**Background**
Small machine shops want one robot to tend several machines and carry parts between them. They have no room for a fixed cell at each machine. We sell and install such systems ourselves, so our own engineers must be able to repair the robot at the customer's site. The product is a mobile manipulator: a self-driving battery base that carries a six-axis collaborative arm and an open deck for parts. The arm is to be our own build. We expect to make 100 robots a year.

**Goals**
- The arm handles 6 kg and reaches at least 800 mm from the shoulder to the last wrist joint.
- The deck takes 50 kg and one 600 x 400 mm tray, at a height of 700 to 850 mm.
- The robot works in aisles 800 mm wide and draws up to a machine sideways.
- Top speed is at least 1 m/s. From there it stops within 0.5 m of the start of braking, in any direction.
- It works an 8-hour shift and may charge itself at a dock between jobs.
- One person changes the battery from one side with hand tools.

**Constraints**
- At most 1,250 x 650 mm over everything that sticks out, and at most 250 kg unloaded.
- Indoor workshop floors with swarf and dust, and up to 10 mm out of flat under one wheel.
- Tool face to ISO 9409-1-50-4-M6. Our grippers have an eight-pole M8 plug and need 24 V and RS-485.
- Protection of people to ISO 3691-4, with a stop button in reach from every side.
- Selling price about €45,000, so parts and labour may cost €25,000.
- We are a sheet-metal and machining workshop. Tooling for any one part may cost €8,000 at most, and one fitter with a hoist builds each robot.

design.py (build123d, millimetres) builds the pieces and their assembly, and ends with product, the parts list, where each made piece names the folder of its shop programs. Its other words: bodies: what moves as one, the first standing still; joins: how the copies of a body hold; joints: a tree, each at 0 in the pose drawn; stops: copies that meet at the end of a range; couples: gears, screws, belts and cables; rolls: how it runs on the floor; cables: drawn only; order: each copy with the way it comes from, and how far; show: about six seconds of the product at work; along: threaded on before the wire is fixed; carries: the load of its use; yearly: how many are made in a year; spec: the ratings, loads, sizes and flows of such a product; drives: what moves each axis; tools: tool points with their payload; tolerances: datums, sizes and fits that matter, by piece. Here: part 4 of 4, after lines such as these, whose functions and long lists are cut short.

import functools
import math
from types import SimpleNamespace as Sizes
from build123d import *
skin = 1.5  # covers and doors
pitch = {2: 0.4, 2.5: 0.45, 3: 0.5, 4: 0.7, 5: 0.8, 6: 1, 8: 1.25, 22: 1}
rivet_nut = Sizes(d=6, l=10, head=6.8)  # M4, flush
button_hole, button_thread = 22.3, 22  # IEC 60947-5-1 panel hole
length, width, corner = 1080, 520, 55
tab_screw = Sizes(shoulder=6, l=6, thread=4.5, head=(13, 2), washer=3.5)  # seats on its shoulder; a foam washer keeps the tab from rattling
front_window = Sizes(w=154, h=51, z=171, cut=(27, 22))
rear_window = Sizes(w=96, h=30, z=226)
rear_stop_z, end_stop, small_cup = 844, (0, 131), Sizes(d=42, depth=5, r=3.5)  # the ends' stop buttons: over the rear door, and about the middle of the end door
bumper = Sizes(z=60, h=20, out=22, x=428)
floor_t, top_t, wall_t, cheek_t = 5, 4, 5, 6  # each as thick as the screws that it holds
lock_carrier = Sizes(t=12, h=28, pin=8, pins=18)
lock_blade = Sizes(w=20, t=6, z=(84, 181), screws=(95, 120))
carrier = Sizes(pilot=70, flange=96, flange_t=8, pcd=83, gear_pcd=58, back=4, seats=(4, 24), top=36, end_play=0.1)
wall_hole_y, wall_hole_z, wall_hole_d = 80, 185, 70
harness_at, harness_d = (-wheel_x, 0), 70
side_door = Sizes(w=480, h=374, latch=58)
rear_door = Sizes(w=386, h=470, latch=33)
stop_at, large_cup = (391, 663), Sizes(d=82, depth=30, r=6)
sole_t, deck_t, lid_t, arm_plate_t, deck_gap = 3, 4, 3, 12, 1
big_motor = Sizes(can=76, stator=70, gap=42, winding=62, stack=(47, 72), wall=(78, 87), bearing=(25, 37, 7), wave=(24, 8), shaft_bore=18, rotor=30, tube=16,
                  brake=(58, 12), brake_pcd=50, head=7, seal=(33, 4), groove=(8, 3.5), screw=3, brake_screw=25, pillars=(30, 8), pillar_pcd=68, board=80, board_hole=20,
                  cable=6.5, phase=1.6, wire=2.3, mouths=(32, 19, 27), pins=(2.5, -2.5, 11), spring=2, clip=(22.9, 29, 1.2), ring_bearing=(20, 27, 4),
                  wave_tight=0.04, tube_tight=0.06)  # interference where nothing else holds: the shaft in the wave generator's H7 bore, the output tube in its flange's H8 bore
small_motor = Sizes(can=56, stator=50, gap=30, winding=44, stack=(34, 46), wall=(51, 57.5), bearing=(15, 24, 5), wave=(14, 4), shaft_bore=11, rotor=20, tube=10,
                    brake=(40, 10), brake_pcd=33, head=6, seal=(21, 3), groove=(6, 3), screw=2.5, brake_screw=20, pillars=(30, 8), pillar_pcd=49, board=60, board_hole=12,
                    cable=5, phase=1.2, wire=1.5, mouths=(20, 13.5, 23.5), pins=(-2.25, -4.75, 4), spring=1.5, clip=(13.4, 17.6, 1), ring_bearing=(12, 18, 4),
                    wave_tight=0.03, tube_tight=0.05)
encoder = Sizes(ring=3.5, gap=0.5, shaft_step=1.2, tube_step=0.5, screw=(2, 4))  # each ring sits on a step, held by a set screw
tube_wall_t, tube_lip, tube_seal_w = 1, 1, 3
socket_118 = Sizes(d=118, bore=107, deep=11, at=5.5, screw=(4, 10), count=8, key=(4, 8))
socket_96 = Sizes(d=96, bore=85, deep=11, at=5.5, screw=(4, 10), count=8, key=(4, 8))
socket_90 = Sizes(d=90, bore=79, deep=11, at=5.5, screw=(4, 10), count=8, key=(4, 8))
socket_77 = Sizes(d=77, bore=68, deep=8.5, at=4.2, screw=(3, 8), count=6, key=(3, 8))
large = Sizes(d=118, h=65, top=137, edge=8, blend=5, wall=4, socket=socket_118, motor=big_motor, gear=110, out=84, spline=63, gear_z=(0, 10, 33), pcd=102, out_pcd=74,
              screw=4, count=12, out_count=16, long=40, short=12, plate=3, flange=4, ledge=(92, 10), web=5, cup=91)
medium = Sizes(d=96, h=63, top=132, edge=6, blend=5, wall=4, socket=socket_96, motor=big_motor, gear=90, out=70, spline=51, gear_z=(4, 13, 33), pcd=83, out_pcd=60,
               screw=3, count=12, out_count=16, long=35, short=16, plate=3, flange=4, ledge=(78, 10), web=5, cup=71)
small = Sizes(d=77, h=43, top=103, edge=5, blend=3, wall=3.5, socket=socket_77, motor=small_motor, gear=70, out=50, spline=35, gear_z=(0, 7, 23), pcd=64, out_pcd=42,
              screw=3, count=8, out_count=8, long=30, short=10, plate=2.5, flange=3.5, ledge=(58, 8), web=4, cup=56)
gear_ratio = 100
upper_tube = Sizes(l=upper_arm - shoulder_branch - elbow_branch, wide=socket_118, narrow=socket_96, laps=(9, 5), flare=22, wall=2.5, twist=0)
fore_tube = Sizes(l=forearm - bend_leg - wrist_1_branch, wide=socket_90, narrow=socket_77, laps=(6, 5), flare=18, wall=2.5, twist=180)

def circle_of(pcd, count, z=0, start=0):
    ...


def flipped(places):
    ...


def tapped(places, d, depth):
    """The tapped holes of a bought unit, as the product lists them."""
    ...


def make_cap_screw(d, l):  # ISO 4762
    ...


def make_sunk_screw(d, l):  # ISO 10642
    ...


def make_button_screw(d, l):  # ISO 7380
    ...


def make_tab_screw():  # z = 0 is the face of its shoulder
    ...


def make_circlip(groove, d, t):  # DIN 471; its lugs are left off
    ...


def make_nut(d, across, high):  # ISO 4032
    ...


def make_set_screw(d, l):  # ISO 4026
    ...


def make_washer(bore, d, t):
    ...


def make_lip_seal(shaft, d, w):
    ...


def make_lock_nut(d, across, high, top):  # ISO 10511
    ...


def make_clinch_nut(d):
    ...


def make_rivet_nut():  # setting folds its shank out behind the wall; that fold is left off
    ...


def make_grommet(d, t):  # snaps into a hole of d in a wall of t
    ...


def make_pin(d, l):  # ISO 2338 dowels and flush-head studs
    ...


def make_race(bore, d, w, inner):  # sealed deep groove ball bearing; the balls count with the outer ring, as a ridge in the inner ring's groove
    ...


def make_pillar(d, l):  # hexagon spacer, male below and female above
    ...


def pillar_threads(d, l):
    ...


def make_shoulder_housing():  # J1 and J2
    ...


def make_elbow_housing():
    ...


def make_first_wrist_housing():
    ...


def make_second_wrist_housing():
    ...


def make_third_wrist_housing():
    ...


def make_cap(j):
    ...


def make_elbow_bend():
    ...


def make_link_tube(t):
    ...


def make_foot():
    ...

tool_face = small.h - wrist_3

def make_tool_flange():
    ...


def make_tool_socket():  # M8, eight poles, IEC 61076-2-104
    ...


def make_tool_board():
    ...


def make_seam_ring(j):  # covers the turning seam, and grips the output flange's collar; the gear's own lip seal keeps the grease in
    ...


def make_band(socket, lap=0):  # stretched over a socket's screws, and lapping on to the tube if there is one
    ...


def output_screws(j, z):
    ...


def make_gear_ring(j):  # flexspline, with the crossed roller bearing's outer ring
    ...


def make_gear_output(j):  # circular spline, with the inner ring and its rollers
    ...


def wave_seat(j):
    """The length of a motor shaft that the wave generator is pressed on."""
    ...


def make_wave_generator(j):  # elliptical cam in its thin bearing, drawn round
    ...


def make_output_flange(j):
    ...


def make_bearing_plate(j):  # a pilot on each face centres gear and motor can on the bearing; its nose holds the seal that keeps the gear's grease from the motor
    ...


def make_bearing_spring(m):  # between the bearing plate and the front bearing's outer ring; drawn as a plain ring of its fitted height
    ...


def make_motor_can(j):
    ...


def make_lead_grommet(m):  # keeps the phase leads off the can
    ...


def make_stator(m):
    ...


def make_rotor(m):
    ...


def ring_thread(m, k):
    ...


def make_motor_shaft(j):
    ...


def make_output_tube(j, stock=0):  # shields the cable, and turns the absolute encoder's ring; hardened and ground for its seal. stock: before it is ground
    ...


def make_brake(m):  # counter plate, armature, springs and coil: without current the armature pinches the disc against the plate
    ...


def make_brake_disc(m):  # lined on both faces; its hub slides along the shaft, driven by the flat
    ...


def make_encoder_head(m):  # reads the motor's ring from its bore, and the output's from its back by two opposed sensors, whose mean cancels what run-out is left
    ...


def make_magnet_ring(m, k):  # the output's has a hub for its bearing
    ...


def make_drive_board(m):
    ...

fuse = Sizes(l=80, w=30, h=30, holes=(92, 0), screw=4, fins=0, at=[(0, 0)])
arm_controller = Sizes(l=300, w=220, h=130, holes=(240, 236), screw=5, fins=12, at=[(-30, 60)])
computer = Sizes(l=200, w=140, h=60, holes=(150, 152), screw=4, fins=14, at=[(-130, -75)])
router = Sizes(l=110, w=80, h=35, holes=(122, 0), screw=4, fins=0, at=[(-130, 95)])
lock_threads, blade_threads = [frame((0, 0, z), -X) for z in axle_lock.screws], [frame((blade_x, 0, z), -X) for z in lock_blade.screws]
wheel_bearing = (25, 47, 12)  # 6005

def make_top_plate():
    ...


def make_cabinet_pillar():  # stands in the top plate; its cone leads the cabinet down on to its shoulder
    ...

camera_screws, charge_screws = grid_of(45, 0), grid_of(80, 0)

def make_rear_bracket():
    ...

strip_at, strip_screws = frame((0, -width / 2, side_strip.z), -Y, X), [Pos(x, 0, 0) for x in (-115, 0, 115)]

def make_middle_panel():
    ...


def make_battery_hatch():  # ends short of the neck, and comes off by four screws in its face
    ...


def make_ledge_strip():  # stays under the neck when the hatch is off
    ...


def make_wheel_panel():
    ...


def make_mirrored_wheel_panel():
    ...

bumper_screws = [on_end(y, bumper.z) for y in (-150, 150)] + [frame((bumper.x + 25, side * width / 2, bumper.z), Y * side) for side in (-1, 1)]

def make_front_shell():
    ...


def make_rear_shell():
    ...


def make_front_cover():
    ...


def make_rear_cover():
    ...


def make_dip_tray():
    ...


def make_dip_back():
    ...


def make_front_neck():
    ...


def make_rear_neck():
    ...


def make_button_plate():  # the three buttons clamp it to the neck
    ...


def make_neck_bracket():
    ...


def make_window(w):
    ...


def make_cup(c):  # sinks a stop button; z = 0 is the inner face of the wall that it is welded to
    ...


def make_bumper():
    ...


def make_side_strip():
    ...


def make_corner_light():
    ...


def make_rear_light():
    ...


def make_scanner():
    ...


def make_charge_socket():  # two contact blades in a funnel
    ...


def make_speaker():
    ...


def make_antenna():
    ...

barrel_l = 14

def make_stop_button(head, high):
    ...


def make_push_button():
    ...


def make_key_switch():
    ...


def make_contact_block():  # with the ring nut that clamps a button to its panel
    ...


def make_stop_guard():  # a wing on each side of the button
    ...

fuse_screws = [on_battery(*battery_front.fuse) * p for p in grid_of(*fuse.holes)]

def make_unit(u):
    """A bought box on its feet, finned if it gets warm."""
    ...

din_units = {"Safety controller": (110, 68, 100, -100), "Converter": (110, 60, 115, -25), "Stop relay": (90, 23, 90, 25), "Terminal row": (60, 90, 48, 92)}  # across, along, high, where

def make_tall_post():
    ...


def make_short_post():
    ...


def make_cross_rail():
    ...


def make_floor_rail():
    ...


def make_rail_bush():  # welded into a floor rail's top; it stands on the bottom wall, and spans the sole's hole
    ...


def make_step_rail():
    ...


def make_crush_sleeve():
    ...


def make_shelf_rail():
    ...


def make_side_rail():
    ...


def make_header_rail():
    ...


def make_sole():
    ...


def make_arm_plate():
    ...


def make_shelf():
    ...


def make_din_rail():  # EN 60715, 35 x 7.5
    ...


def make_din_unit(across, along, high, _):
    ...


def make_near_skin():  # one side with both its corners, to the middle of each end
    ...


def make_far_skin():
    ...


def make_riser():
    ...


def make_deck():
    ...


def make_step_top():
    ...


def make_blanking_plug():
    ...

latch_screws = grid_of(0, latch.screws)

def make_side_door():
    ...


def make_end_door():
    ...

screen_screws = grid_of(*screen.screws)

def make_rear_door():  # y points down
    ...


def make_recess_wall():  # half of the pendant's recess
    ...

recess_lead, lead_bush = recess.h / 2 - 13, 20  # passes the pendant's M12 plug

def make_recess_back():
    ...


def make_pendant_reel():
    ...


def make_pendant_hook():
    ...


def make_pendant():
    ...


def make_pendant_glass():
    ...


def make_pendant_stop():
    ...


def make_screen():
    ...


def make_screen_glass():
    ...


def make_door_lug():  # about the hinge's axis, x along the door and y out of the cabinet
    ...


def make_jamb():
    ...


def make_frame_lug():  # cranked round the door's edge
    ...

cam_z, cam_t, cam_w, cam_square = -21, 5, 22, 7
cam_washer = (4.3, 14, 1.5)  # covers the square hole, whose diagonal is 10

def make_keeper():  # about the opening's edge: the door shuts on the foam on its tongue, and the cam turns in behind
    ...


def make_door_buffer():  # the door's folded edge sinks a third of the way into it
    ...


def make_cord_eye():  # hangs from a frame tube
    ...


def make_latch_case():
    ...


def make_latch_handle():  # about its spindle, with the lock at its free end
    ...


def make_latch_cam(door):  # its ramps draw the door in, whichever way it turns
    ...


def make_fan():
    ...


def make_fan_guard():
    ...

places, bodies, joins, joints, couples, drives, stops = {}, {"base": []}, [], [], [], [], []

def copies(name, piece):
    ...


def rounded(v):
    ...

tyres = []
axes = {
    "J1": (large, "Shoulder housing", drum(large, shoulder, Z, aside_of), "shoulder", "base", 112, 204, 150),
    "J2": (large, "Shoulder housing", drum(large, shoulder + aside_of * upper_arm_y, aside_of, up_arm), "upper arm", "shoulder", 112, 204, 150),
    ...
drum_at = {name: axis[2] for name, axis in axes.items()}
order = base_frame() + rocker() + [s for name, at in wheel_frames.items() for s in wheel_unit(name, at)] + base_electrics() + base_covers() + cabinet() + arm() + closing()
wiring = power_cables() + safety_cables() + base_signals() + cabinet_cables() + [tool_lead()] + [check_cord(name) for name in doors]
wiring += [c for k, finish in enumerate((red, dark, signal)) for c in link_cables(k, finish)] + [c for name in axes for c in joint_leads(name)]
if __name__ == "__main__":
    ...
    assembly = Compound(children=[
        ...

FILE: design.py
        *copies("Rear bracket", make_rear_bracket()),  # Rear bracket
        *copies("Charging socket", make_charge_socket()),  # Charging socket
        *copies("Top plate", make_top_plate()),  # Top plate
        *copies("Plate grommet", make_grommet(harness_d, top_t)),  # Plate grommet
        *copies("Wheel panel", make_wheel_panel()),  # Wheel panel
        *copies("Mirrored wheel panel", make_mirrored_wheel_panel()),  # Mirrored wheel panel
        *copies("Middle panel", make_middle_panel()),  # Middle panel
        *copies("Battery hatch", make_battery_hatch()),  # Battery hatch
        *copies("Ledge strip", make_ledge_strip()),  # Ledge strip
        *copies("Side strip", make_side_strip()),  # Side strip
        *copies("Front shell", make_front_shell()),  # Front shell
        *copies("Front cover", make_front_cover()),  # Front cover
        *copies("Small cup", make_cup(small_cup)),  # Small cup
        *copies("Dip tray", make_dip_tray()),  # Dip tray
        *copies("Dip back", make_dip_back()),  # Dip back
        *copies("Front window", make_window(front_window)),  # Front window
        *copies("Corner light", make_corner_light()),  # Corner light
        *copies("Bumper", make_bumper()),  # Bumper
        *copies("End stop button", make_stop_button(32, 26)),  # End stop button
        *copies("Contact block", make_contact_block()),  # Contact block
        *copies("Rear shell", make_rear_shell()),  # Rear shell
        *copies("Rear cover", make_rear_cover()),  # Rear cover
        *copies("Rear window", make_window(rear_window)),  # Rear window
        *copies("Rear light", make_rear_light()),  # Rear light
        *copies("Speaker", make_speaker()),  # Speaker
        *copies("Tab screw", make_tab_screw()),  # Tab screw
        *copies("Tab washer", make_washer(tab_screw.shoulder, tab_screw.head[0], tab_screw.washer)),  # Tab washer
        *copies("Neck bracket", make_neck_bracket()),  # Neck bracket
        *copies("Laser scanner", make_scanner()),  # Laser scanner
        *copies("Front neck", make_front_neck()),  # Front neck
        *copies("Antenna", make_antenna()),  # Antenna
        *copies("Button plate", make_button_plate()),  # Button plate
        *copies("Push button", make_push_button()),  # Push button
        *copies("Key switch", make_key_switch()),  # Key switch
        *copies("Rear neck", make_rear_neck()),  # Rear neck
        *copies("Cabinet pillar", make_cabinet_pillar()),  # Cabinet pillar
        *copies("Sole", make_sole()),  # Sole
        *copies("Floor rail", make_floor_rail()),  # Floor rail
        *copies("Rail bush", make_rail_bush()),  # Rail bush
        *copies("Tall post", make_tall_post()),  # Tall post
        *copies("Short post", make_short_post()),  # Short post
        *copies("Step rail", make_step_rail()),  # Step rail
        *copies("Shelf rail", make_shelf_rail()),  # Shelf rail
        *copies("Side rail", make_side_rail()),  # Side rail
        *copies("Cross rail", make_cross_rail()),  # Cross rail
        *copies("Header rail", make_header_rail()),  # Header rail
        *copies("Riser", make_riser()),  # Riser
        *copies("Near skin", make_near_skin()),  # Near skin
        *copies("Far skin", make_far_skin()),  # Far skin
        *copies("Large cup", make_cup(large_cup)),  # Large cup
        *copies("Frame lug", make_frame_lug()),  # Frame lug
        *copies("Keeper", make_keeper()),  # Keeper
        *copies("Jamb", make_jamb()),  # Jamb
        *copies("Cord eye", make_cord_eye()),  # Cord eye
        *copies("Sole grommet", make_grommet(harness_d, sole_t)),  # Sole grommet
        *copies("Arm controller", make_unit(arm_controller)),  # Arm controller
        *copies("Fan", make_fan()),  # Fan
        *copies("Fan guard", make_fan_guard()),  # Fan guard
        *copies("Stop guard", make_stop_guard()),  # Stop guard
        *copies("Stop button", make_stop_button(42, 36)),  # Stop button
        *copies("Top hat rail", make_din_rail()),  # Top hat rail
        *copies("Shelf", make_shelf()),  # Shelf
        *copies("Computer", make_unit(computer)),  # Computer
        *copies("Router", make_unit(router)),  # Router
        *copies("Safety controller", make_din_unit(*din_units["Safety controller"])),  # Safety controller
        *copies("Converter", make_din_unit(*din_units["Converter"])),  # Converter
        *copies("Stop relay", make_din_unit(*din_units["Stop relay"])),  # Stop relay
        *copies("Terminal row", make_din_unit(*din_units["Terminal row"])),  # Terminal row
        *copies("Arm plate", make_arm_plate()),  # Arm plate
        *copies("Crush sleeve", make_crush_sleeve()),  # Crush sleeve
        *copies("Step top", make_step_top()),  # Step top
        *copies("Blanking plug", make_blanking_plug()),  # Blanking plug
        *copies("Foot", make_foot()),  # Foot
        *copies("Shoulder housing", make_shoulder_housing()),  # Shoulder housing
        *copies("Large motor can", make_motor_can(large)),  # Large motor can
        *copies("Arm stator", make_stator(big_motor)),  # Arm stator
        *copies("Arm motor shaft", make_motor_shaft(large)),  # Arm motor shaft
        *copies("Arm rotor", make_rotor(big_motor)),  # Arm rotor
        *copies("Large bearing plate", make_bearing_plate(large)),  # Large bearing plate
        *copies("Large gear ring", make_gear_ring(large)),  # Large gear ring
        *copies("Large gear output", make_gear_output(large)),  # Large gear output
        *copies("Large wave generator", make_wave_generator(large)),  # Large wave generator
        *copies("Large output flange", make_output_flange(large)),  # Large output flange
        *copies("Arm output tube", make_output_tube(large)),  # Arm output tube
        *copies("Large seam ring", make_seam_ring(large)),  # Large seam ring
        *copies("Arm brake", make_brake(big_motor)),  # Arm brake
        *copies("Arm brake disc", make_brake_disc(big_motor)),  # Arm brake disc
        *copies("Elbow brake", make_brake(big_motor)),  # Elbow brake
        *copies("Elbow brake disc", make_brake_disc(big_motor)),  # Elbow brake disc
        *copies("Arm motor ring", make_magnet_ring(big_motor, 0)),  # Arm motor ring
        *copies("Arm output ring", make_magnet_ring(big_motor, 1)),  # Arm output ring
        *copies("Arm circlip", make_circlip(*big_motor.clip)),  # Arm circlip
        *copies("Arm shaft seal", make_lip_seal(big_motor.bearing[0], *big_motor.seal)),  # Arm shaft seal
        *copies("Arm tube seal", make_lip_seal(big_motor.tube, big_motor.wave[0], tube_seal_w)),  # Arm tube seal
        *copies("Arm bearing spring", make_bearing_spring(big_motor)),  # Arm bearing spring
        *copies("Arm lead grommet", make_lead_grommet(big_motor)),  # Arm lead grommet
        *copies("Arm encoder head", make_encoder_head(big_motor)),  # Arm encoder head
        *copies("Arm drive board", make_drive_board(big_motor)),  # Arm drive board
        *copies("Large cap", make_cap(large)),  # Large cap
        *copies("Large seam band", make_band(large.socket)),  # Large seam band
        *copies("Upper arm tube", make_link_tube(upper_tube)),  # Upper arm tube
        *copies("Shoulder band", make_band(socket_118, upper_tube.laps[0])),  # Shoulder band
        *copies("Elbow housing", make_elbow_housing()),  # Elbow housing
        *copies("Medium motor can", make_motor_can(medium)),  # Medium motor can
        *copies("Medium bearing plate", make_bearing_plate(medium)),  # Medium bearing plate
        *copies("Medium gear ring", make_gear_ring(medium)),  # Medium gear ring
        *copies("Medium gear output", make_gear_output(medium)),  # Medium gear output
        *copies("Medium wave generator", make_wave_generator(medium)),  # Medium wave generator
        *copies("Medium output flange", make_output_flange(medium)),  # Medium output flange
        *copies("Medium seam ring", make_seam_ring(medium)),  # Medium seam ring
        *copies("Medium cap", make_cap(medium)),  # Medium cap
        *copies("Upper arm band", make_band(socket_96, upper_tube.laps[1])),  # Upper arm band
        *copies("Elbow bend", make_elbow_bend()),  # Elbow bend
        *copies("Medium seam band", make_band(medium.socket)),  # Medium seam band
        *copies("Forearm tube", make_link_tube(fore_tube)),  # Forearm tube
        *copies("Elbow band", make_band(socket_90, fore_tube.laps[0])),  # Elbow band
        *copies("First wrist housing", make_first_wrist_housing()),  # First wrist housing
        *copies("Small motor can", make_motor_can(small)),  # Small motor can
        *copies("Wrist stator", make_stator(small_motor)),  # Wrist stator
        *copies("Wrist motor shaft", make_motor_shaft(small)),  # Wrist motor shaft
        *copies("Wrist rotor", make_rotor(small_motor)),  # Wrist rotor
        *copies("Small bearing plate", make_bearing_plate(small)),  # Small bearing plate
        *copies("Small gear ring", make_gear_ring(small)),  # Small gear ring
        *copies("Small gear output", make_gear_output(small)),  # Small gear output
        *copies("Small wave generator", make_wave_generator(small)),  # Small wave generator
        *copies("Small output flange", make_output_flange(small)),  # Small output flange
        *copies("Wrist output tube", make_output_tube(small)),  # Wrist output tube
        *copies("Small seam ring", make_seam_ring(small)),  # Small seam ring
        *copies("Wrist brake", make_brake(small_motor)),  # Wrist brake
        *copies("Wrist brake disc", make_brake_disc(small_motor)),  # Wrist brake disc
        *copies("Wrist motor ring", make_magnet_ring(small_motor, 0)),  # Wrist motor ring
        *copies("Wrist output ring", make_magnet_ring(small_motor, 1)),  # Wrist output ring
        *copies("Wrist circlip", make_circlip(*small_motor.clip)),  # Wrist circlip
        *copies("Wrist shaft seal", make_lip_seal(small_motor.bearing[0], *small_motor.seal)),  # Wrist shaft seal
        *copies("Wrist tube seal", make_lip_seal(small_motor.tube, small_motor.wave[0], tube_seal_w)),  # Wrist tube seal
        *copies("Wrist bearing spring", make_bearing_spring(small_motor)),  # Wrist bearing spring
        *copies("Wrist lead grommet", make_lead_grommet(small_motor)),  # Wrist lead grommet
        *copies("Wrist encoder head", make_encoder_head(small_motor)),  # Wrist encoder head
        *copies("Wrist drive board", make_drive_board(small_motor)),  # Wrist drive board
        *copies("Small cap", make_cap(small)),  # Small cap
        *copies("Wrist band", make_band(socket_77, fore_tube.laps[1])),  # Wrist band
        *copies("Second wrist housing", make_second_wrist_housing()),  # Second wrist housing
        *copies("Small seam band", make_band(small.socket)),  # Small seam band
        *copies("Third wrist housing", make_third_wrist_housing()),  # Third wrist housing
        *copies("Tool flange", make_tool_flange()),  # Tool flange
        *copies("Tool socket", make_tool_socket()),  # Tool socket
        *copies("Tool board", make_tool_board()),  # Tool board
        *copies("Side door", make_side_door()),  # Side door
        *copies("Door lug", make_door_lug()),  # Door lug
        *copies("Latch case", make_latch_case()),  # Latch case
        *copies("Latch handle", make_latch_handle()),  # Latch handle
        *copies("Long cam", make_latch_cam(side_door)),  # Long cam
        *copies("Cam washer", make_washer(*cam_washer)),  # Cam washer
        *copies("Door buffer", make_door_buffer()),  # Door buffer
        *copies("End door", make_end_door()),  # End door
        *copies("Rear door", make_rear_door()),  # Rear door
        *copies("Recess wall", make_recess_wall()),  # Recess wall
        *copies("Recess back", make_recess_back()),  # Recess back
        *copies("Pendant hook", make_pendant_hook()),  # Pendant hook
        *copies("Pendant reel", make_pendant_reel()),  # Pendant reel
        *copies("Lead grommet", make_grommet(lead_bush, skin)),  # Lead grommet
        *copies("Screen", make_screen()),  # Screen
        *copies("Screen glass", make_screen_glass()),  # Screen glass
        *copies("Pendant", make_pendant()),  # Pendant
        *copies("Pendant glass", make_pendant_glass()),  # Pendant glass
        *copies("Pendant stop", make_pendant_stop()),  # Pendant stop
        *copies("Short cam", make_latch_cam(rear_door)),  # Short cam
        *copies("Deck", make_deck()),  # Deck
        *copies("Bearing 6005 inner", make_race(*wheel_bearing, True)),  # Bearing 6005 inner
        *copies("Bearing 6005 outer", make_race(*wheel_bearing, False)),  # Bearing 6005 outer
        *copies("Bearing 6701 inner", make_race(*small_motor.ring_bearing, True)),  # Bearing 6701 inner
        *copies("Bearing 6701 outer", make_race(*small_motor.ring_bearing, False)),  # Bearing 6701 outer
        *copies("Bearing 6704 inner", make_race(*big_motor.ring_bearing, True)),  # Bearing 6704 inner
        *copies("Bearing 6704 outer", make_race(*big_motor.ring_bearing, False)),  # Bearing 6704 outer
        *copies("Bearing 6802 inner", make_race(*small_motor.bearing, True)),  # Bearing 6802 inner
        *copies("Bearing 6802 outer", make_race(*small_motor.bearing, False)),  # Bearing 6802 outer
        *copies("Bearing 6805 inner", make_race(*big_motor.bearing, True)),  # Bearing 6805 inner
        *copies("Bearing 6805 outer", make_race(*big_motor.bearing, False)),  # Bearing 6805 outer
        *copies("Button screw M2.5x6", make_button_screw(2.5, 6)),  # Button screw M2.5x6
        *copies("Button screw M2.5x8", make_button_screw(2.5, 8)),  # Button screw M2.5x8
        *copies("Button screw M3x8", make_button_screw(3, 8)),  # Button screw M3x8
        *copies("Button screw M4x10", make_button_screw(4, 10)),  # Button screw M4x10
        *copies("Button screw M4x12", make_button_screw(4, 12)),  # Button screw M4x12

        *copies("Button screw M4x6", make_button_screw(4, 6)),  # Button screw M4x6
        *copies("Button screw M4x8", make_button_screw(4, 8)),  # Button screw M4x8
        *copies("Button screw M5x10", make_button_screw(5, 10)),  # Button screw M5x10
        *copies("Cap screw M2.5x20", make_cap_screw(2.5, 20)),  # Cap screw M2.5x20
        *copies("Cap screw M3x10", make_cap_screw(3, 10)),  # Cap screw M3x10
        *copies("Cap screw M3x16", make_cap_screw(3, 16)),  # Cap screw M3x16
        *copies("Cap screw M3x25", make_cap_screw(3, 25)),  # Cap screw M3x25
        *copies("Cap screw M3x30", make_cap_screw(3, 30)),  # Cap screw M3x30
        *copies("Cap screw M3x35", make_cap_screw(3, 35)),  # Cap screw M3x35
        *copies("Cap screw M4x12", make_cap_screw(4, 12)),  # Cap screw M4x12
        *copies("Cap screw M4x40", make_cap_screw(4, 40)),  # Cap screw M4x40
        *copies("Cap screw M4x8", make_cap_screw(4, 8)),  # Cap screw M4x8
        *copies("Cap screw M5x10", make_cap_screw(5, 10)),  # Cap screw M5x10
        *copies("Cap screw M5x14", make_cap_screw(5, 14)),  # Cap screw M5x14
        *copies("Cap screw M5x50", make_cap_screw(5, 50)),  # Cap screw M5x50
        *copies("Cap screw M5x8", make_cap_screw(5, 8)),  # Cap screw M5x8
        *copies("Cap screw M6x14", make_cap_screw(6, 14)),  # Cap screw M6x14
        *copies("Cap screw M6x20", make_cap_screw(6, 20)),  # Cap screw M6x20
        *copies("Cap screw M8x30", make_cap_screw(8, 30)),  # Cap screw M8x30
        *copies("Cap screw M8x110", make_cap_screw(8, 110)),  # Cap screw M8x110
        *copies("Clinch nut M4", make_clinch_nut(4)),  # Clinch nut M4
        *copies("Clinch nut M5", make_clinch_nut(5)),  # Clinch nut M5
        *copies("Countersunk screw M3x8", make_sunk_screw(3, 8)),  # Countersunk screw M3x8
        *copies("Countersunk screw M4x10", make_sunk_screw(4, 10)),  # Countersunk screw M4x10
        *copies("Countersunk screw M4x16", make_sunk_screw(4, 16)),  # Countersunk screw M4x16
        *copies("Countersunk screw M6x12", make_sunk_screw(6, 12)),  # Countersunk screw M6x12
        *copies("Countersunk screw M8x55", make_sunk_screw(8, 55)),  # Countersunk screw M8x55
        *copies("Dowel 3x8", make_pin(3, 8)),  # Dowel 3x8
        *copies("Dowel 3x16", make_pin(3, 16)),  # Dowel 3x16
        *copies("Dowel 4x8", make_pin(4, 8)),  # Dowel 4x8
        *copies("Dowel 4x10", make_pin(4, 10)),  # Dowel 4x10
        *copies("Dowel 6x20", make_pin(6, 20)),  # Dowel 6x20
        *copies("Lock nut M4", make_lock_nut(4, 7, 3.2, 5)),  # Lock nut M4
        *copies("Lock nut M8", make_lock_nut(8, 13, 6.8, 9.2)),  # Lock nut M8
        *copies("Pillar M2.5x30", make_pillar(2.5, 30)),  # Pillar M2.5x30
        *copies("Pillar M2.5x8", make_pillar(2.5, 8)),  # Pillar M2.5x8
        *copies("Pillar M3x30", make_pillar(3, 30)),  # Pillar M3x30
        *copies("Pillar M3x8", make_pillar(3, 8)),  # Pillar M3x8
        *copies("Rivet nut M4", make_rivet_nut()),  # Rivet nut M4
        *copies("Set screw M2x4", make_set_screw(*encoder.screw)),  # Set screw M2x4
        *copies("Stud M4x10", make_pin(4, 10)),  # Stud M4x10
        *copies("Stud M4x35", make_pin(4, 35)),  # Stud M4x35
        *copies("Thin nut M6", make_nut(6, 10, 3.2)),  # Thin nut M6
        *copies("Weld nut M8", make_nut(8, 14, 6.5)),  # Weld nut M8
    ])


# ================================================================ The product
white, black, grey = "#eceef2 paint", "#1c1c1e plastic", "#8b8b88 paint"
blue, silver, green = "#2a44bd plastic", "aluminium", "#3dff70 plastic"
sheet_steel, plate_steel, aluminium, cast_aluminium = "steel DC01", "mild steel S235", "aluminium 6061-T6", "aluminium A356"


def made(material, finish, *names):
    return {name: {"folder": name.lower().replace(" ", "_"), "material": material, "finish": finish} for name in names}


def bought(what, material, finish, grams, **more):
    return {"bought": what, "material": material, "finish": finish, "grams": grams, **more}


def thread(male, d, z0, z1, p=None):
    return [{"male": male, "d": d, "pitch": p or pitch[d], "from": [0, 0, z0], "to": [0, 0, z1]}]


def standard_parts():
    norms = {"Cap screw": "ISO4762", "Button screw": "ISO7380", "Countersunk screw": "ISO10642", "Set screw": "ISO4026", "Dowel": "ISO2338", "Stud": "STUD",
             "Thin nut": "ISO4035", "Lock nut": "ISO10511", "Clinch nut": "CLINCH"}
    parts = {name: {"bought": f"{norms[kind]} {size}"} for name in places for kind, _, size in [name.rpartition(" ")] if kind in norms}
    parts.update({f"Bearing {size} {ring}": {"bought": f"BEARING {size}"} for size in (6005, 6805, 6802) for ring in ("inner", "outer")})
    parts["Stud M4x35"]["finish"] = white  # their flush heads are coated with the skin
    for m, size, grams in ((big_motor, 6704, (2, 4)), (small_motor, 6701, (1, 2))):
        what = "sealed thin-section ball bearing {}, {} x {} x {}".format(size, *m.ring_bearing)
        parts.update({f"Bearing {size} {ring}": bought(what, "bearing steel 100Cr6", "steel", g) for ring, g in zip(("inner", "outer"), grams)})
        for l in m.pillars:
            parts[f"Pillar M{m.screw}x{l}"] = bought(f"hexagon spacer M{m.screw} x {l}, male and female", "brass C360", "brass", round(l * m.screw**2 / 55, 1), threads=pillar_threads(m.screw, l))
    return parts


def gear_parts(size, j, number, grams):
    what = f"strain wave reducer size {number}, {gear_ratio}:1, hollow, with crossed roller bearing, lip seal and a ground register"
    return {f"{size} gear ring": bought(what, "alloy steel 42CrMo4", "steel", grams[0]),
            f"{size} gear output": bought(what, "alloy steel 42CrMo4", "steel", grams[1], threads=tapped(flipped(output_screws(j, j.gear_z[0])), j.screw, 10)),
            f"{size} wave generator": bought(what, "bearing steel 100Cr6", "steel", grams[2])}


def brake_parts(kind, rating, grams):
    what = f"spring-applied brake {rating}, with counter plate and floating disc"
    return {f"{kind} brake": bought(what, "steel C45", "zinc steel", grams[0]), f"{kind} brake disc": bought(what, "steel C45", "blackened steel", grams[1])}


def motor_parts(kind, m, motor, grams):
    what = f"dual magnetic ring encoder for the {kind.lower()} joints, incremental and 19 bit absolute with a non-volatile turn counter, 3.3 V"
    parts = {f"{kind} stator": bought(motor, "copper", "copper", grams[0]), f"{kind} rotor": bought(motor, "steel C45", "blackened steel", grams[1]),
             f"{kind} encoder head": bought(what + ", with two opposed sensors on its carrier", aluminium, "#1f5c35 paint", grams[2])}
    for k, ring in enumerate(("motor ring", "output ring")):
        mouth, wall = ring_thread(m, k)
        parts[f"{kind} {ring}"] = bought(f"{what}, {ring}", "stainless steel 430", "blackened steel", grams[3 + k], threads=tapped([mouth], encoder.screw[0], wall))
    for seal, size in (("shaft seal", (m.bearing[0], *m.seal)), ("tube seal", (m.tube, m.wave[0], tube_seal_w))):
        parts[f"{kind} {seal}"] = bought("radial lip seal {} x {} x {}, steel-backed".format(*size), "rubber NBR", "black rubber", round(size[1] / 20, 1))
    parts[f"{kind} bearing spring"] = bought(f"bearing preload wave spring for a bore of {m.bearing[1]}, free height {2 * m.spring:g}, 60 N at {m.spring:g}", "spring steel", "steel", 1)
    parts[f"{kind} circlip"] = bought(f"circlip DIN 471, {m.wave[0]} x {m.clip[2]}", "spring steel", "blackened steel", grams[5], flexible=True)
    return parts


sizes = ("Large", "Medium", "Small")
gearmotor_name = "servo gearmotor 48 V 400 W, planetary gearbox 25:1, with encoder, separate sin/cos safety encoder and spring brake"
lock_name = "spring-applied floating calliper brake with its carrier and blade, holds 800 N, closes in 50 ms, released by 24 V 12 W"
pendant_name, screen_name, latch_name = "teach pendant 24 V with stop button", "touch screen 7 inch 24 V 8 W", "flush swing-handle latch, quarter turn"
barrel = thread(True, button_thread, 0, -barrel_l)
pieces = {
    **made(plate_steel, "#3a3d42 paint", "Floor plate", "Cross wall", "Axle plate", "Rocker cheek", "Rocker beam", "Top plate", "Front bracket", "Rear bracket",
           "Battery rail", "Battery stop", "Hatch post", "Panel lug"),
    **made(sheet_steel, "#3a3d42 paint", "Wheel box"),
    **made(plate_steel, "zinc steel", "Arm plate", "Crush sleeve", "Long cam", "Short cam"),
    **made("phosphor bronze", "bronze", "Rocker bush"),
    **made("steel C45", "blackened steel", "Pivot pin", "Wheel hub", "Bearing spacer", "Arm motor shaft", "Wrist motor shaft"),
    **made(sheet_steel, white, "Middle panel", "Wheel panel", "Mirrored wheel panel", "Front shell", "Rear shell", "Front cover", "Rear cover", "Dip tray", "Dip back", "Front neck", "Rear neck", "Neck bracket",
           "Battery hatch", "Ledge strip", "Small cup", "Large cup", "Near skin", "Far skin", "Riser", "Side door", "End door", "Rear door", "Recess wall", "Recess back", "Pendant hook", "Button plate"),
    **made(plate_steel, white, "Sole", "Floor rail", "Rail bush", "Tall post", "Short post", "Step rail", "Shelf rail", "Side rail", "Cross rail", "Header rail", "Jamb", "Door lug", "Frame lug", "Keeper", "Cord eye"),
    **made("aluminium 5052-H32", grey, "Deck", "Step top"),
    **made("galvanised steel DX51D", "zinc steel", "Shelf"),
    **made("acrylic", "#303032 plastic", "Front window", "Rear window"),
    **made(aluminium, silver, "Bearing carrier", "Cabinet pillar", "Foot", "Upper arm tube", "Forearm tube", *(f"{size} {part}" for size in sizes for part in ("motor can", "bearing plate", "output flange"))),
    **made(aluminium, "#4a4a4c paint", "Tool flange"),
    **made("stainless steel 420", "stainless steel", "Arm output tube", "Wrist output tube"),
    **made(cast_aluminium, "#f6f7f8 paint", "Shoulder housing", "Elbow housing", "Elbow bend", "First wrist housing", "Second wrist housing", "Third wrist housing"),
    **made("PC-ABS", "#f6f7f8 plastic", *(f"{size} cap" for size in sizes)),
    **made("silicone", blue, "Shoulder band", "Upper arm band", "Elbow band", "Wrist band", *(f"{size} seam ring" for size in sizes)),
    **made("silicone", "#f6f7f8 plastic", *(f"{size} seam band" for size in sizes)),
    **made("FR4", "#1f6b3a plastic", "Arm drive board", "Wrist drive board", "Tool board"),
    **standard_parts(),
    **gear_parts("Large", large, 25, (600, 520, 190)), **gear_parts("Medium", medium, 20, (360, 330, 120)), **gear_parts("Small", small, 14, (220, 170, 50)),
    **motor_parts("Arm", big_motor, "frameless servo motor 70 x 25, 48 V 400 W, 1.6 N m", (420, 110, 38, 12, 20, 1.8)),
    **motor_parts("Wrist", small_motor, "frameless servo motor 50 x 12, 48 V 130 W, 0.4 N m", (110, 30, 18, 7, 10, 0.6)),
    **brake_parts("Arm", "48 V 8 W, 1.8 N m", (160, 30)), **brake_parts("Wrist", "48 V 5 W, 0.4 N m", (62, 12)),
    **brake_parts("Elbow", "48 V 8 W, 1.0 N m", (160, 30)),  # slips at 101 N m, under its gear's peak
    "Arm lead grommet": bought("insulating sleeve 5.5 x 6.5", "silicone", black, 0.1),
    "Wrist lead grommet": bought("insulating sleeve 4 x 5", "silicone", black, 0.1),
    "Weld nut M8": bought("hexagon weld nut DIN 929, M8", plate_steel, "steel", 6, threads=thread(False, 8, 0, 6.5)),
    "Rivet nut M4": bought("flush blind rivet nut M4, grip 0.5 to 2", plate_steel, "zinc steel", 1, threads=thread(False, 4, -4, -rivet_nut.l)),
    "Tab screw": bought("low-head socket shoulder screw M4, shoulder 6 x 6", "bolt steel 23MnB4", "zinc steel", 3.7, threads=thread(True, 4, 0, -tab_screw.thread)),
    "Tab washer": bought("self-adhesive EPDM foam washer 6 x 13 x 3.5", "foam", "black rubber", 0.05),
    "Shim": bought("shim ring DIN 988, 20 x 28 x 0.5", "spring steel", "steel", 1.2),
    "Tool socket": bought("panel socket M8, 8 poles, 30 V 1.5 A", "brass C360", "nickel", 5, threads=thread(True, 8, 0, -9, 1)),
    "Gearmotor": bought(gearmotor_name, aluminium, "#232326 paint", 2500, threads=tapped(circle_of(carrier.gear_pcd, 4, -carrier.back, 45), 5, 13)),
    "Gearmotor shaft": bought(gearmotor_name, "alloy steel 42CrMo4", "steel", 170),
    "Circlip": bought("circlip DIN 471, 25 x 1.2", "spring steel", "blackened steel", 2, flexible=True),
    **{f"{hand} mecanum wheel": bought(f"mecanum wheel 200, {hand.lower()} hand, 150 kg", plate_steel, "#4a4a4c paint", 2400) for hand in ("Left", "Right")},
    **{f"{hand} roller": bought(f"mecanum wheel 200, {hand.lower()} hand, 150 kg", "TPU", "#3a3a3c plastic", 130) for hand in ("Left", "Right")},
    "Axle lock": bought(lock_name, "steel C45", "zinc steel", 800),
    "Lock carrier": bought(lock_name, "steel C45", "zinc steel", 125, threads=tapped(lock_threads, 6, lock_carrier.t)),
    "Lock blade": bought(lock_name, "stainless steel 420", "steel", 90, threads=tapped(blade_threads, 6, lock_blade.t)),
    "Battery": bought("slide-in lithium iron phosphate battery 48 V 40 Ah, 80 A, with handle, protection board with coulomb counter and isolated CAN, thermistor and a fused, reverse-blocked charge port",
                      sheet_steel, "#26384f paint", 20000, threads=tapped(fuse_screws, fuse.screw, 8)),
    "Battery plug": bought("keyed, touch-proof power plug 80 V 100 A, with two charging contacts and three for CAN", "PC V0", "#b3261e plastic", 110),
    "Branch fuses": bought("covered fuse block 58 V 100 A with return bar: four fuses of 20 A, one of 30 A", "PA6 V0", black, 140),
    "Wheel drive": bought("servo drive 48 V 15 A, 45 A peak, CANopen, 24 V logic supply, safe torque off, safe brake output with release input", aluminium, "#232326 paint", 350),
    "Navigation controller": bought("navigation controller 24 V 20 W, with three CAN and five Ethernet ports", aluminium, "#3b4656 paint", 900),
    "Inertial sensor": bought("inertial sensor 24 V, CAN", aluminium, "#c96a1b paint", 60),
    "Brake resistor": bought("braking resistor 5 ohm 100 W with chopper", aluminium, "#c9a227 paint", 90),
    "Contactor": bought("twin safety contactor 48 V 100 A, coils 24 V, with precharge", "PBT-GF30 V0", black, 450),
    "Bus block": bought("distribution block 48 V 125 A with branch fuses", "PA6 V0", "#9aa0a6 plastic", 130),
    "Junction box": bought("safe I/O node 24 V 3 W with a two-axis motion monitor, PL d: M12 safety bus socket, M12 L-coded supply 16 A, thirteen M12 sockets of 8 poles 2 A", "PA6 V0", "#d8c318 plastic", 300),
    "Main fuse": bought("fuse 58 V 80 A in its holder", "PA6 V0", black, 90),
    "Battery relay": bought("battery disconnect relay 48 V 150 A, coil 48 V", "PA6 V0", black, 260),
    "Depth camera": bought("depth camera 5 V 3 W, USB", aluminium, "#9aa0a6 paint", 75, threads=tapped(flipped(camera_screws), 4, 8)),
    "Charging socket": bought("docking charge socket 58 V 25 A, two copper blades", "ABS V0", "#8f9296 plastic", 160, threads=tapped(flipped(charge_screws), 4, 7)),
    "Laser scanner": bought("safety laser scanner 270 degrees, 24 V 4 W, with switched fields and Ethernet data output", "PC", black, 300),
    "Bumper": bought("safety switch edge 20 x 22 on its rail, bent to the end", "rubber EPDM", "black rubber", 420, threads=tapped(flipped(bumper_screws), 4, 8)),
    "Side strip": bought("safety switch edge 16 x 20 on its rail", "rubber EPDM", "black rubber", 350, threads=tapped(flipped(strip_screws), 4, 8)),
    "Corner light": bought("flexible LED light strip 24 V 2 W, green", "PC", green, 25),
    "Rear light": bought("LED marker light 24 V 1 W, green", "PC", green, 12),
    "Speaker": bought("voice sounder 24 V 5 W, with amplifier and trigger inputs", "ABS", black, 110),
    "Antenna": bought("folding wireless antenna 2.4 and 5 GHz", "ABS", black, 15, threads=thread(True, 6, 0, -8)),
    "Stop button": bought("emergency stop button 22 mm, head 42", "PA6", "#d01818 plastic", 35, threads=barrel),
    "End stop button": bought("emergency stop button 22 mm, head 32", "PA6", "#d01818 plastic", 25, threads=barrel),
    "Push button": bought("lit push button 22 mm, 24 V, green", "PC", "#4f9a58 plastic", 15, threads=barrel),
    "Key switch": bought("key switch 22 mm, 60 V", "zinc", "chrome", 40, threads=barrel),
    "Contact block": bought("two-channel contact block 60 V 3 A with ring nut", "PA6 V0", black, 25, threads=thread(False, button_thread, 0, -barrel_l - 1)),
    "Stop guard": bought("guard collar for a 22 mm stop button", "PA6", "#d8c318 plastic", 18),
    "Arm controller": bought("cobot controller 48 V DC 1500 W, with 24 V logic supply, safety inputs and outputs, and brake release", sheet_steel, "#5a5f66 paint", 5500),
    "Computer": bought("fanless industrial computer 24 V 35 W", aluminium, "#2c2f33 paint", 1800),
    "Router": bought("wireless router and Ethernet switch 24 V 6 W", sheet_steel, "#3b4656 paint", 300),
    "Top hat rail": bought("top hat rail 35 x 7.5, EN 60715", "galvanised steel DX51D", "zinc steel", 120),
    "Safety controller": bought("two-channel safety controller 24 V, with two safety bus ports", "PA6 V0", "#d8c318 plastic", 400),
    "Converter": bought("DC converter 48 V to 24 V 15 A", aluminium, silver, 900),
    "Stop relay": bought("safety relay 24 V, 6 A", "PA6 V0", "#d8c318 plastic", 180),
    "Terminal row": bought("fused terminal blocks 24 V 15 A", "PA6 V0", "#9aa0a6 plastic", 220),
    "Fan": bought("fan 120 x 25, 24 V 3 W, with filter", "PBT-GF30 V0", black, 160),
    "Blanking plug": bought("snap-in blanking plug 28", "PA6", "#eceef2 plastic", 2),
    "Fan guard": bought("wire finger guard for a 120 fan", plate_steel, "chrome", 35),
    **{f"{place} grommet": bought(f"snap-in cable bush {d} for a wall of {t}", "PA6", black, round(d / 14, 1))
       for place, d, t in (("Wall", wall_hole_d, wall_t), ("Plate", harness_d, top_t), ("Sole", harness_d, sole_t), ("Lead", lead_bush, skin))},
    "Door buffer": bought("self-adhesive EPDM foam strip 12 x 6", "foam", "black rubber", 0.4),
    "Cam washer": bought("wide washer {} x {} x {}, 200 HV".format(*cam_washer), "steel C45", "zinc steel", 1.6),
    "Latch case": bought(latch_name, "zinc", "#8e8e90 paint", 130, threads=tapped(flipped(latch_screws), 4, 5)),
    "Latch handle": bought(latch_name, "zinc", "chrome", 45, threads=thread(False, 4, cam_z - cam_t + 0.2, cam_z + 7)),
    "Screen": bought(screen_name, "PC-ABS", "#eceef2 plastic", 520, threads=tapped(flipped(screen_screws), 4, 5.5)),
    "Screen glass": bought(screen_name, "glass", "#343636 plastic", 40),
    "Pendant": bought(pendant_name, "PC-ABS", black, 1100),
    "Pendant glass": bought(pendant_name, "glass", "#343636 plastic", 80),
    "Pendant stop": bought(pendant_name, "PA6", "#d01818 plastic", 10),
    "Pendant reel": bought("self-winding reel for 3 m of pendant lead, without slip rings", "PA6", black, 600),
}
payload, deck_load = 6, 50  # kg
tool_point = (drum_at["J6"] * Pos(0, 0, tool_face)).position
at_rest = {name: 0 for name in axes}

product = {
    "name": "Mobile manipulator with a six-axis cobot arm",
    "yearly": 100,
    "pieces": pieces,
    "bodies": bodies,
    "joins": joins,
    "tolerances": {"Wrist motor shaft": {"features": [{"at": [-(small_motor.wave[0] + small_motor.wave_tight) / 2, 0, sum(wave_seat(small)) / 2], "size": "h5"}]}},  # the wave generator's seat: its thin wall bears no more interference
    "joints": joints,
    "stops": stops,
    "couples": couples,
    "drives": drives,
    "tools": [{"on": "Tool flange-1", "at": rounded(tool_point), "payload_kg": payload}],
    "rolls": {"along": [1, 0, 0], "wheels": tyres},  # it also runs sideways, and turns on the spot
    # Rails
    #   48 V, 80 A, single cores of 16 square mm: battery, main fuse on its face, battery plug, battery relay, bus block. The key switch works the relay's coil, from the relay's fused tap on the battery's side.
    #   58 V, 25 A: the charging socket feeds the battery's own charge port through that plug; the port keeps the socket's blades dead off the dock.
    #   48 V switched, 80 A: bus block, twin contactor, branch fuses. From there four wheel drives (20 A fuse, thin-wall 2 x 2.5 square mm; 10 A from the bus at 400 W)
    #     and the arm controller's power stage (30 A fuse, 2 x 4 square mm).
    #   48 V arm, 25 A peak: arm controller, then board to board through the hollow shafts on a red and a black ETFE wire of 2 square mm, with the grey CAN pair.
    #     The wrists and the tool hang on the elbow board's 8 A fuse, on 0.5 square mm: 5.2 A with all three at rated torque and full speed.
    #   24 V, 15 A, not switched by any stop, 11 A with everything on: converter, terminal row; from there computer, router, safety controller, the arm controller's logic with its pendant, both fans and,
    #     each by a black lead of its own (6 A fuse, 2 x 1.5 square mm), both junction boxes: 3.9 A at the front and 2.8 A at the rear, and under 1.1 A from any one socket.
    #   12 V and 3.3 V on each drive board, and 24 V, 0.6 A and 3.3 V on the tool board: their own step-down converters.
    # Wheel motors, brakes and encoders: one orange hybrid cable each, from their wheel drive. The drives hang on the navigation controller's CAN line; the brake resistor on the front right drive.
    #   Each drive has a grey lead from the junction box at its end: logic supply, two channels of safe torque off and brake control, and brake release.
    #   Each gearmotor's safety encoder has a grey lead to that box, whose motion monitor gives the wheel's safe speed, direction and standstill.
    # The junction boxes are safe I/O nodes: all their signals reach the safety controller on the four cores of a safety bus, in the grey trunks. A box that loses the bus turns its safe outputs off.
    # Battery: a grey CAN lead from its plug tells the navigation controller charge, current, cell voltages and temperature. The robot docks at 25 %, and parks at 10 %.
    # Arm motors (20 A peak, wrists 5 A): three phase leads each, from the joint's drive board. Its brake switch and its encoder socket each have a grey lead.
    # Tool socket: a lead from the tool board, where a TVS array clamps its RS-485 pair. Both scanners' Ethernet, inertial sensor and front camera: navigation controller. Rear camera, screen and door buttons: computer. Antennas: router.
    # Scanners' safety outputs, switch edges, lights, sounders, axle locks and contactor coils: a lead each to the junction box at their end.
    # Stop buttons on the sides and ends: a lead each to the safety controller.
    # Neck buttons, and the key's second contact: terminal row. Pendant: arm controller, whose two-channel stop output carries the pendant's stop button on to the safety controller.
    # Emergency stop, category 1: all five stop buttons and the switch edges are inputs of the safety controller. It has the drives brake, and after 0.6 s at most takes their torque off,
    #   cuts the coils of all brakes and axle locks, and drops the contactor, which cuts wheels and arm.
    # Protective stop, category 2: a scanner's field, which the safety controller chooses by the wheels' safe speeds and directions. The wheels, and by the stop relay the arm, brake by their motors;
    #   contactor, programs and tool supply stay on. The motion monitors watch ramp and standstill: a wheel that lags its ramp, still turns after 0.6 s or creeps has all torque taken off,
    #   the brakes applied and the contactor dropped at once.
    # Ramps: 0.25 g at most, 0.5 s from full speed. On the free rocker the loaded body would lift a rear wheel at 0.2 g across, or 0.145 g with the deck's load 150 off centre,
    #   so sideways, diagonally and in curves it travels with 0.1 g at most. Before any harder ramp, and as each stop begins, the safety controller drops the axle locks:
    #   the body then stands on four wheels up to 0.34 g with that load, and at 0.25 g needs 130 of the locks' 211 N m.
    # Freeing by hand, with the contactor open: while both neck buttons are held, the wheel drives lift their brakes from 24 V. While the pendant's enabling switch is held, the arm controller
    #   feeds the arm 48 V at 1 A from its logic supply, too little to drive it, and lifts the chosen joint's brake. The battery keeps a reserve for this.
    "cables": wiring,
    "order": order,
    "carries": [{"on": ["Deck-1"], "newtons": deck_load * 10}],
    "show": [
        {"move": {"roll": 500}, "seconds": 1.5},
        {"move": {"J1": -95, "J2": 30, "J3": -45, "J4": 60, "J5": 5}, "seconds": 1.6},
        {"move": {"J2": 45, "J3": -35, "J4": 35, "J6": 360}, "seconds": 1.2},
        {"move": {"J1": 0, "J2": 5, "J3": -5, "J4": 0, "J5": -60}, "seconds": 1.4},
        {"move": {"J2": 22, "J3": -4, "J4": 32, "J5": 5, "J6": 0}, "seconds": 1},
        {"move": {**at_rest, "roll": 0}, "seconds": 1.5},
    ],
    "spec": {"size": [length + 2 * bumper.out, width + 2 * bumper.out, None], "volts": 48, "run_hours": 8,
             "grams": 200000,
             "mates": [["Tool flange-1", "PCD 50"]]},
}
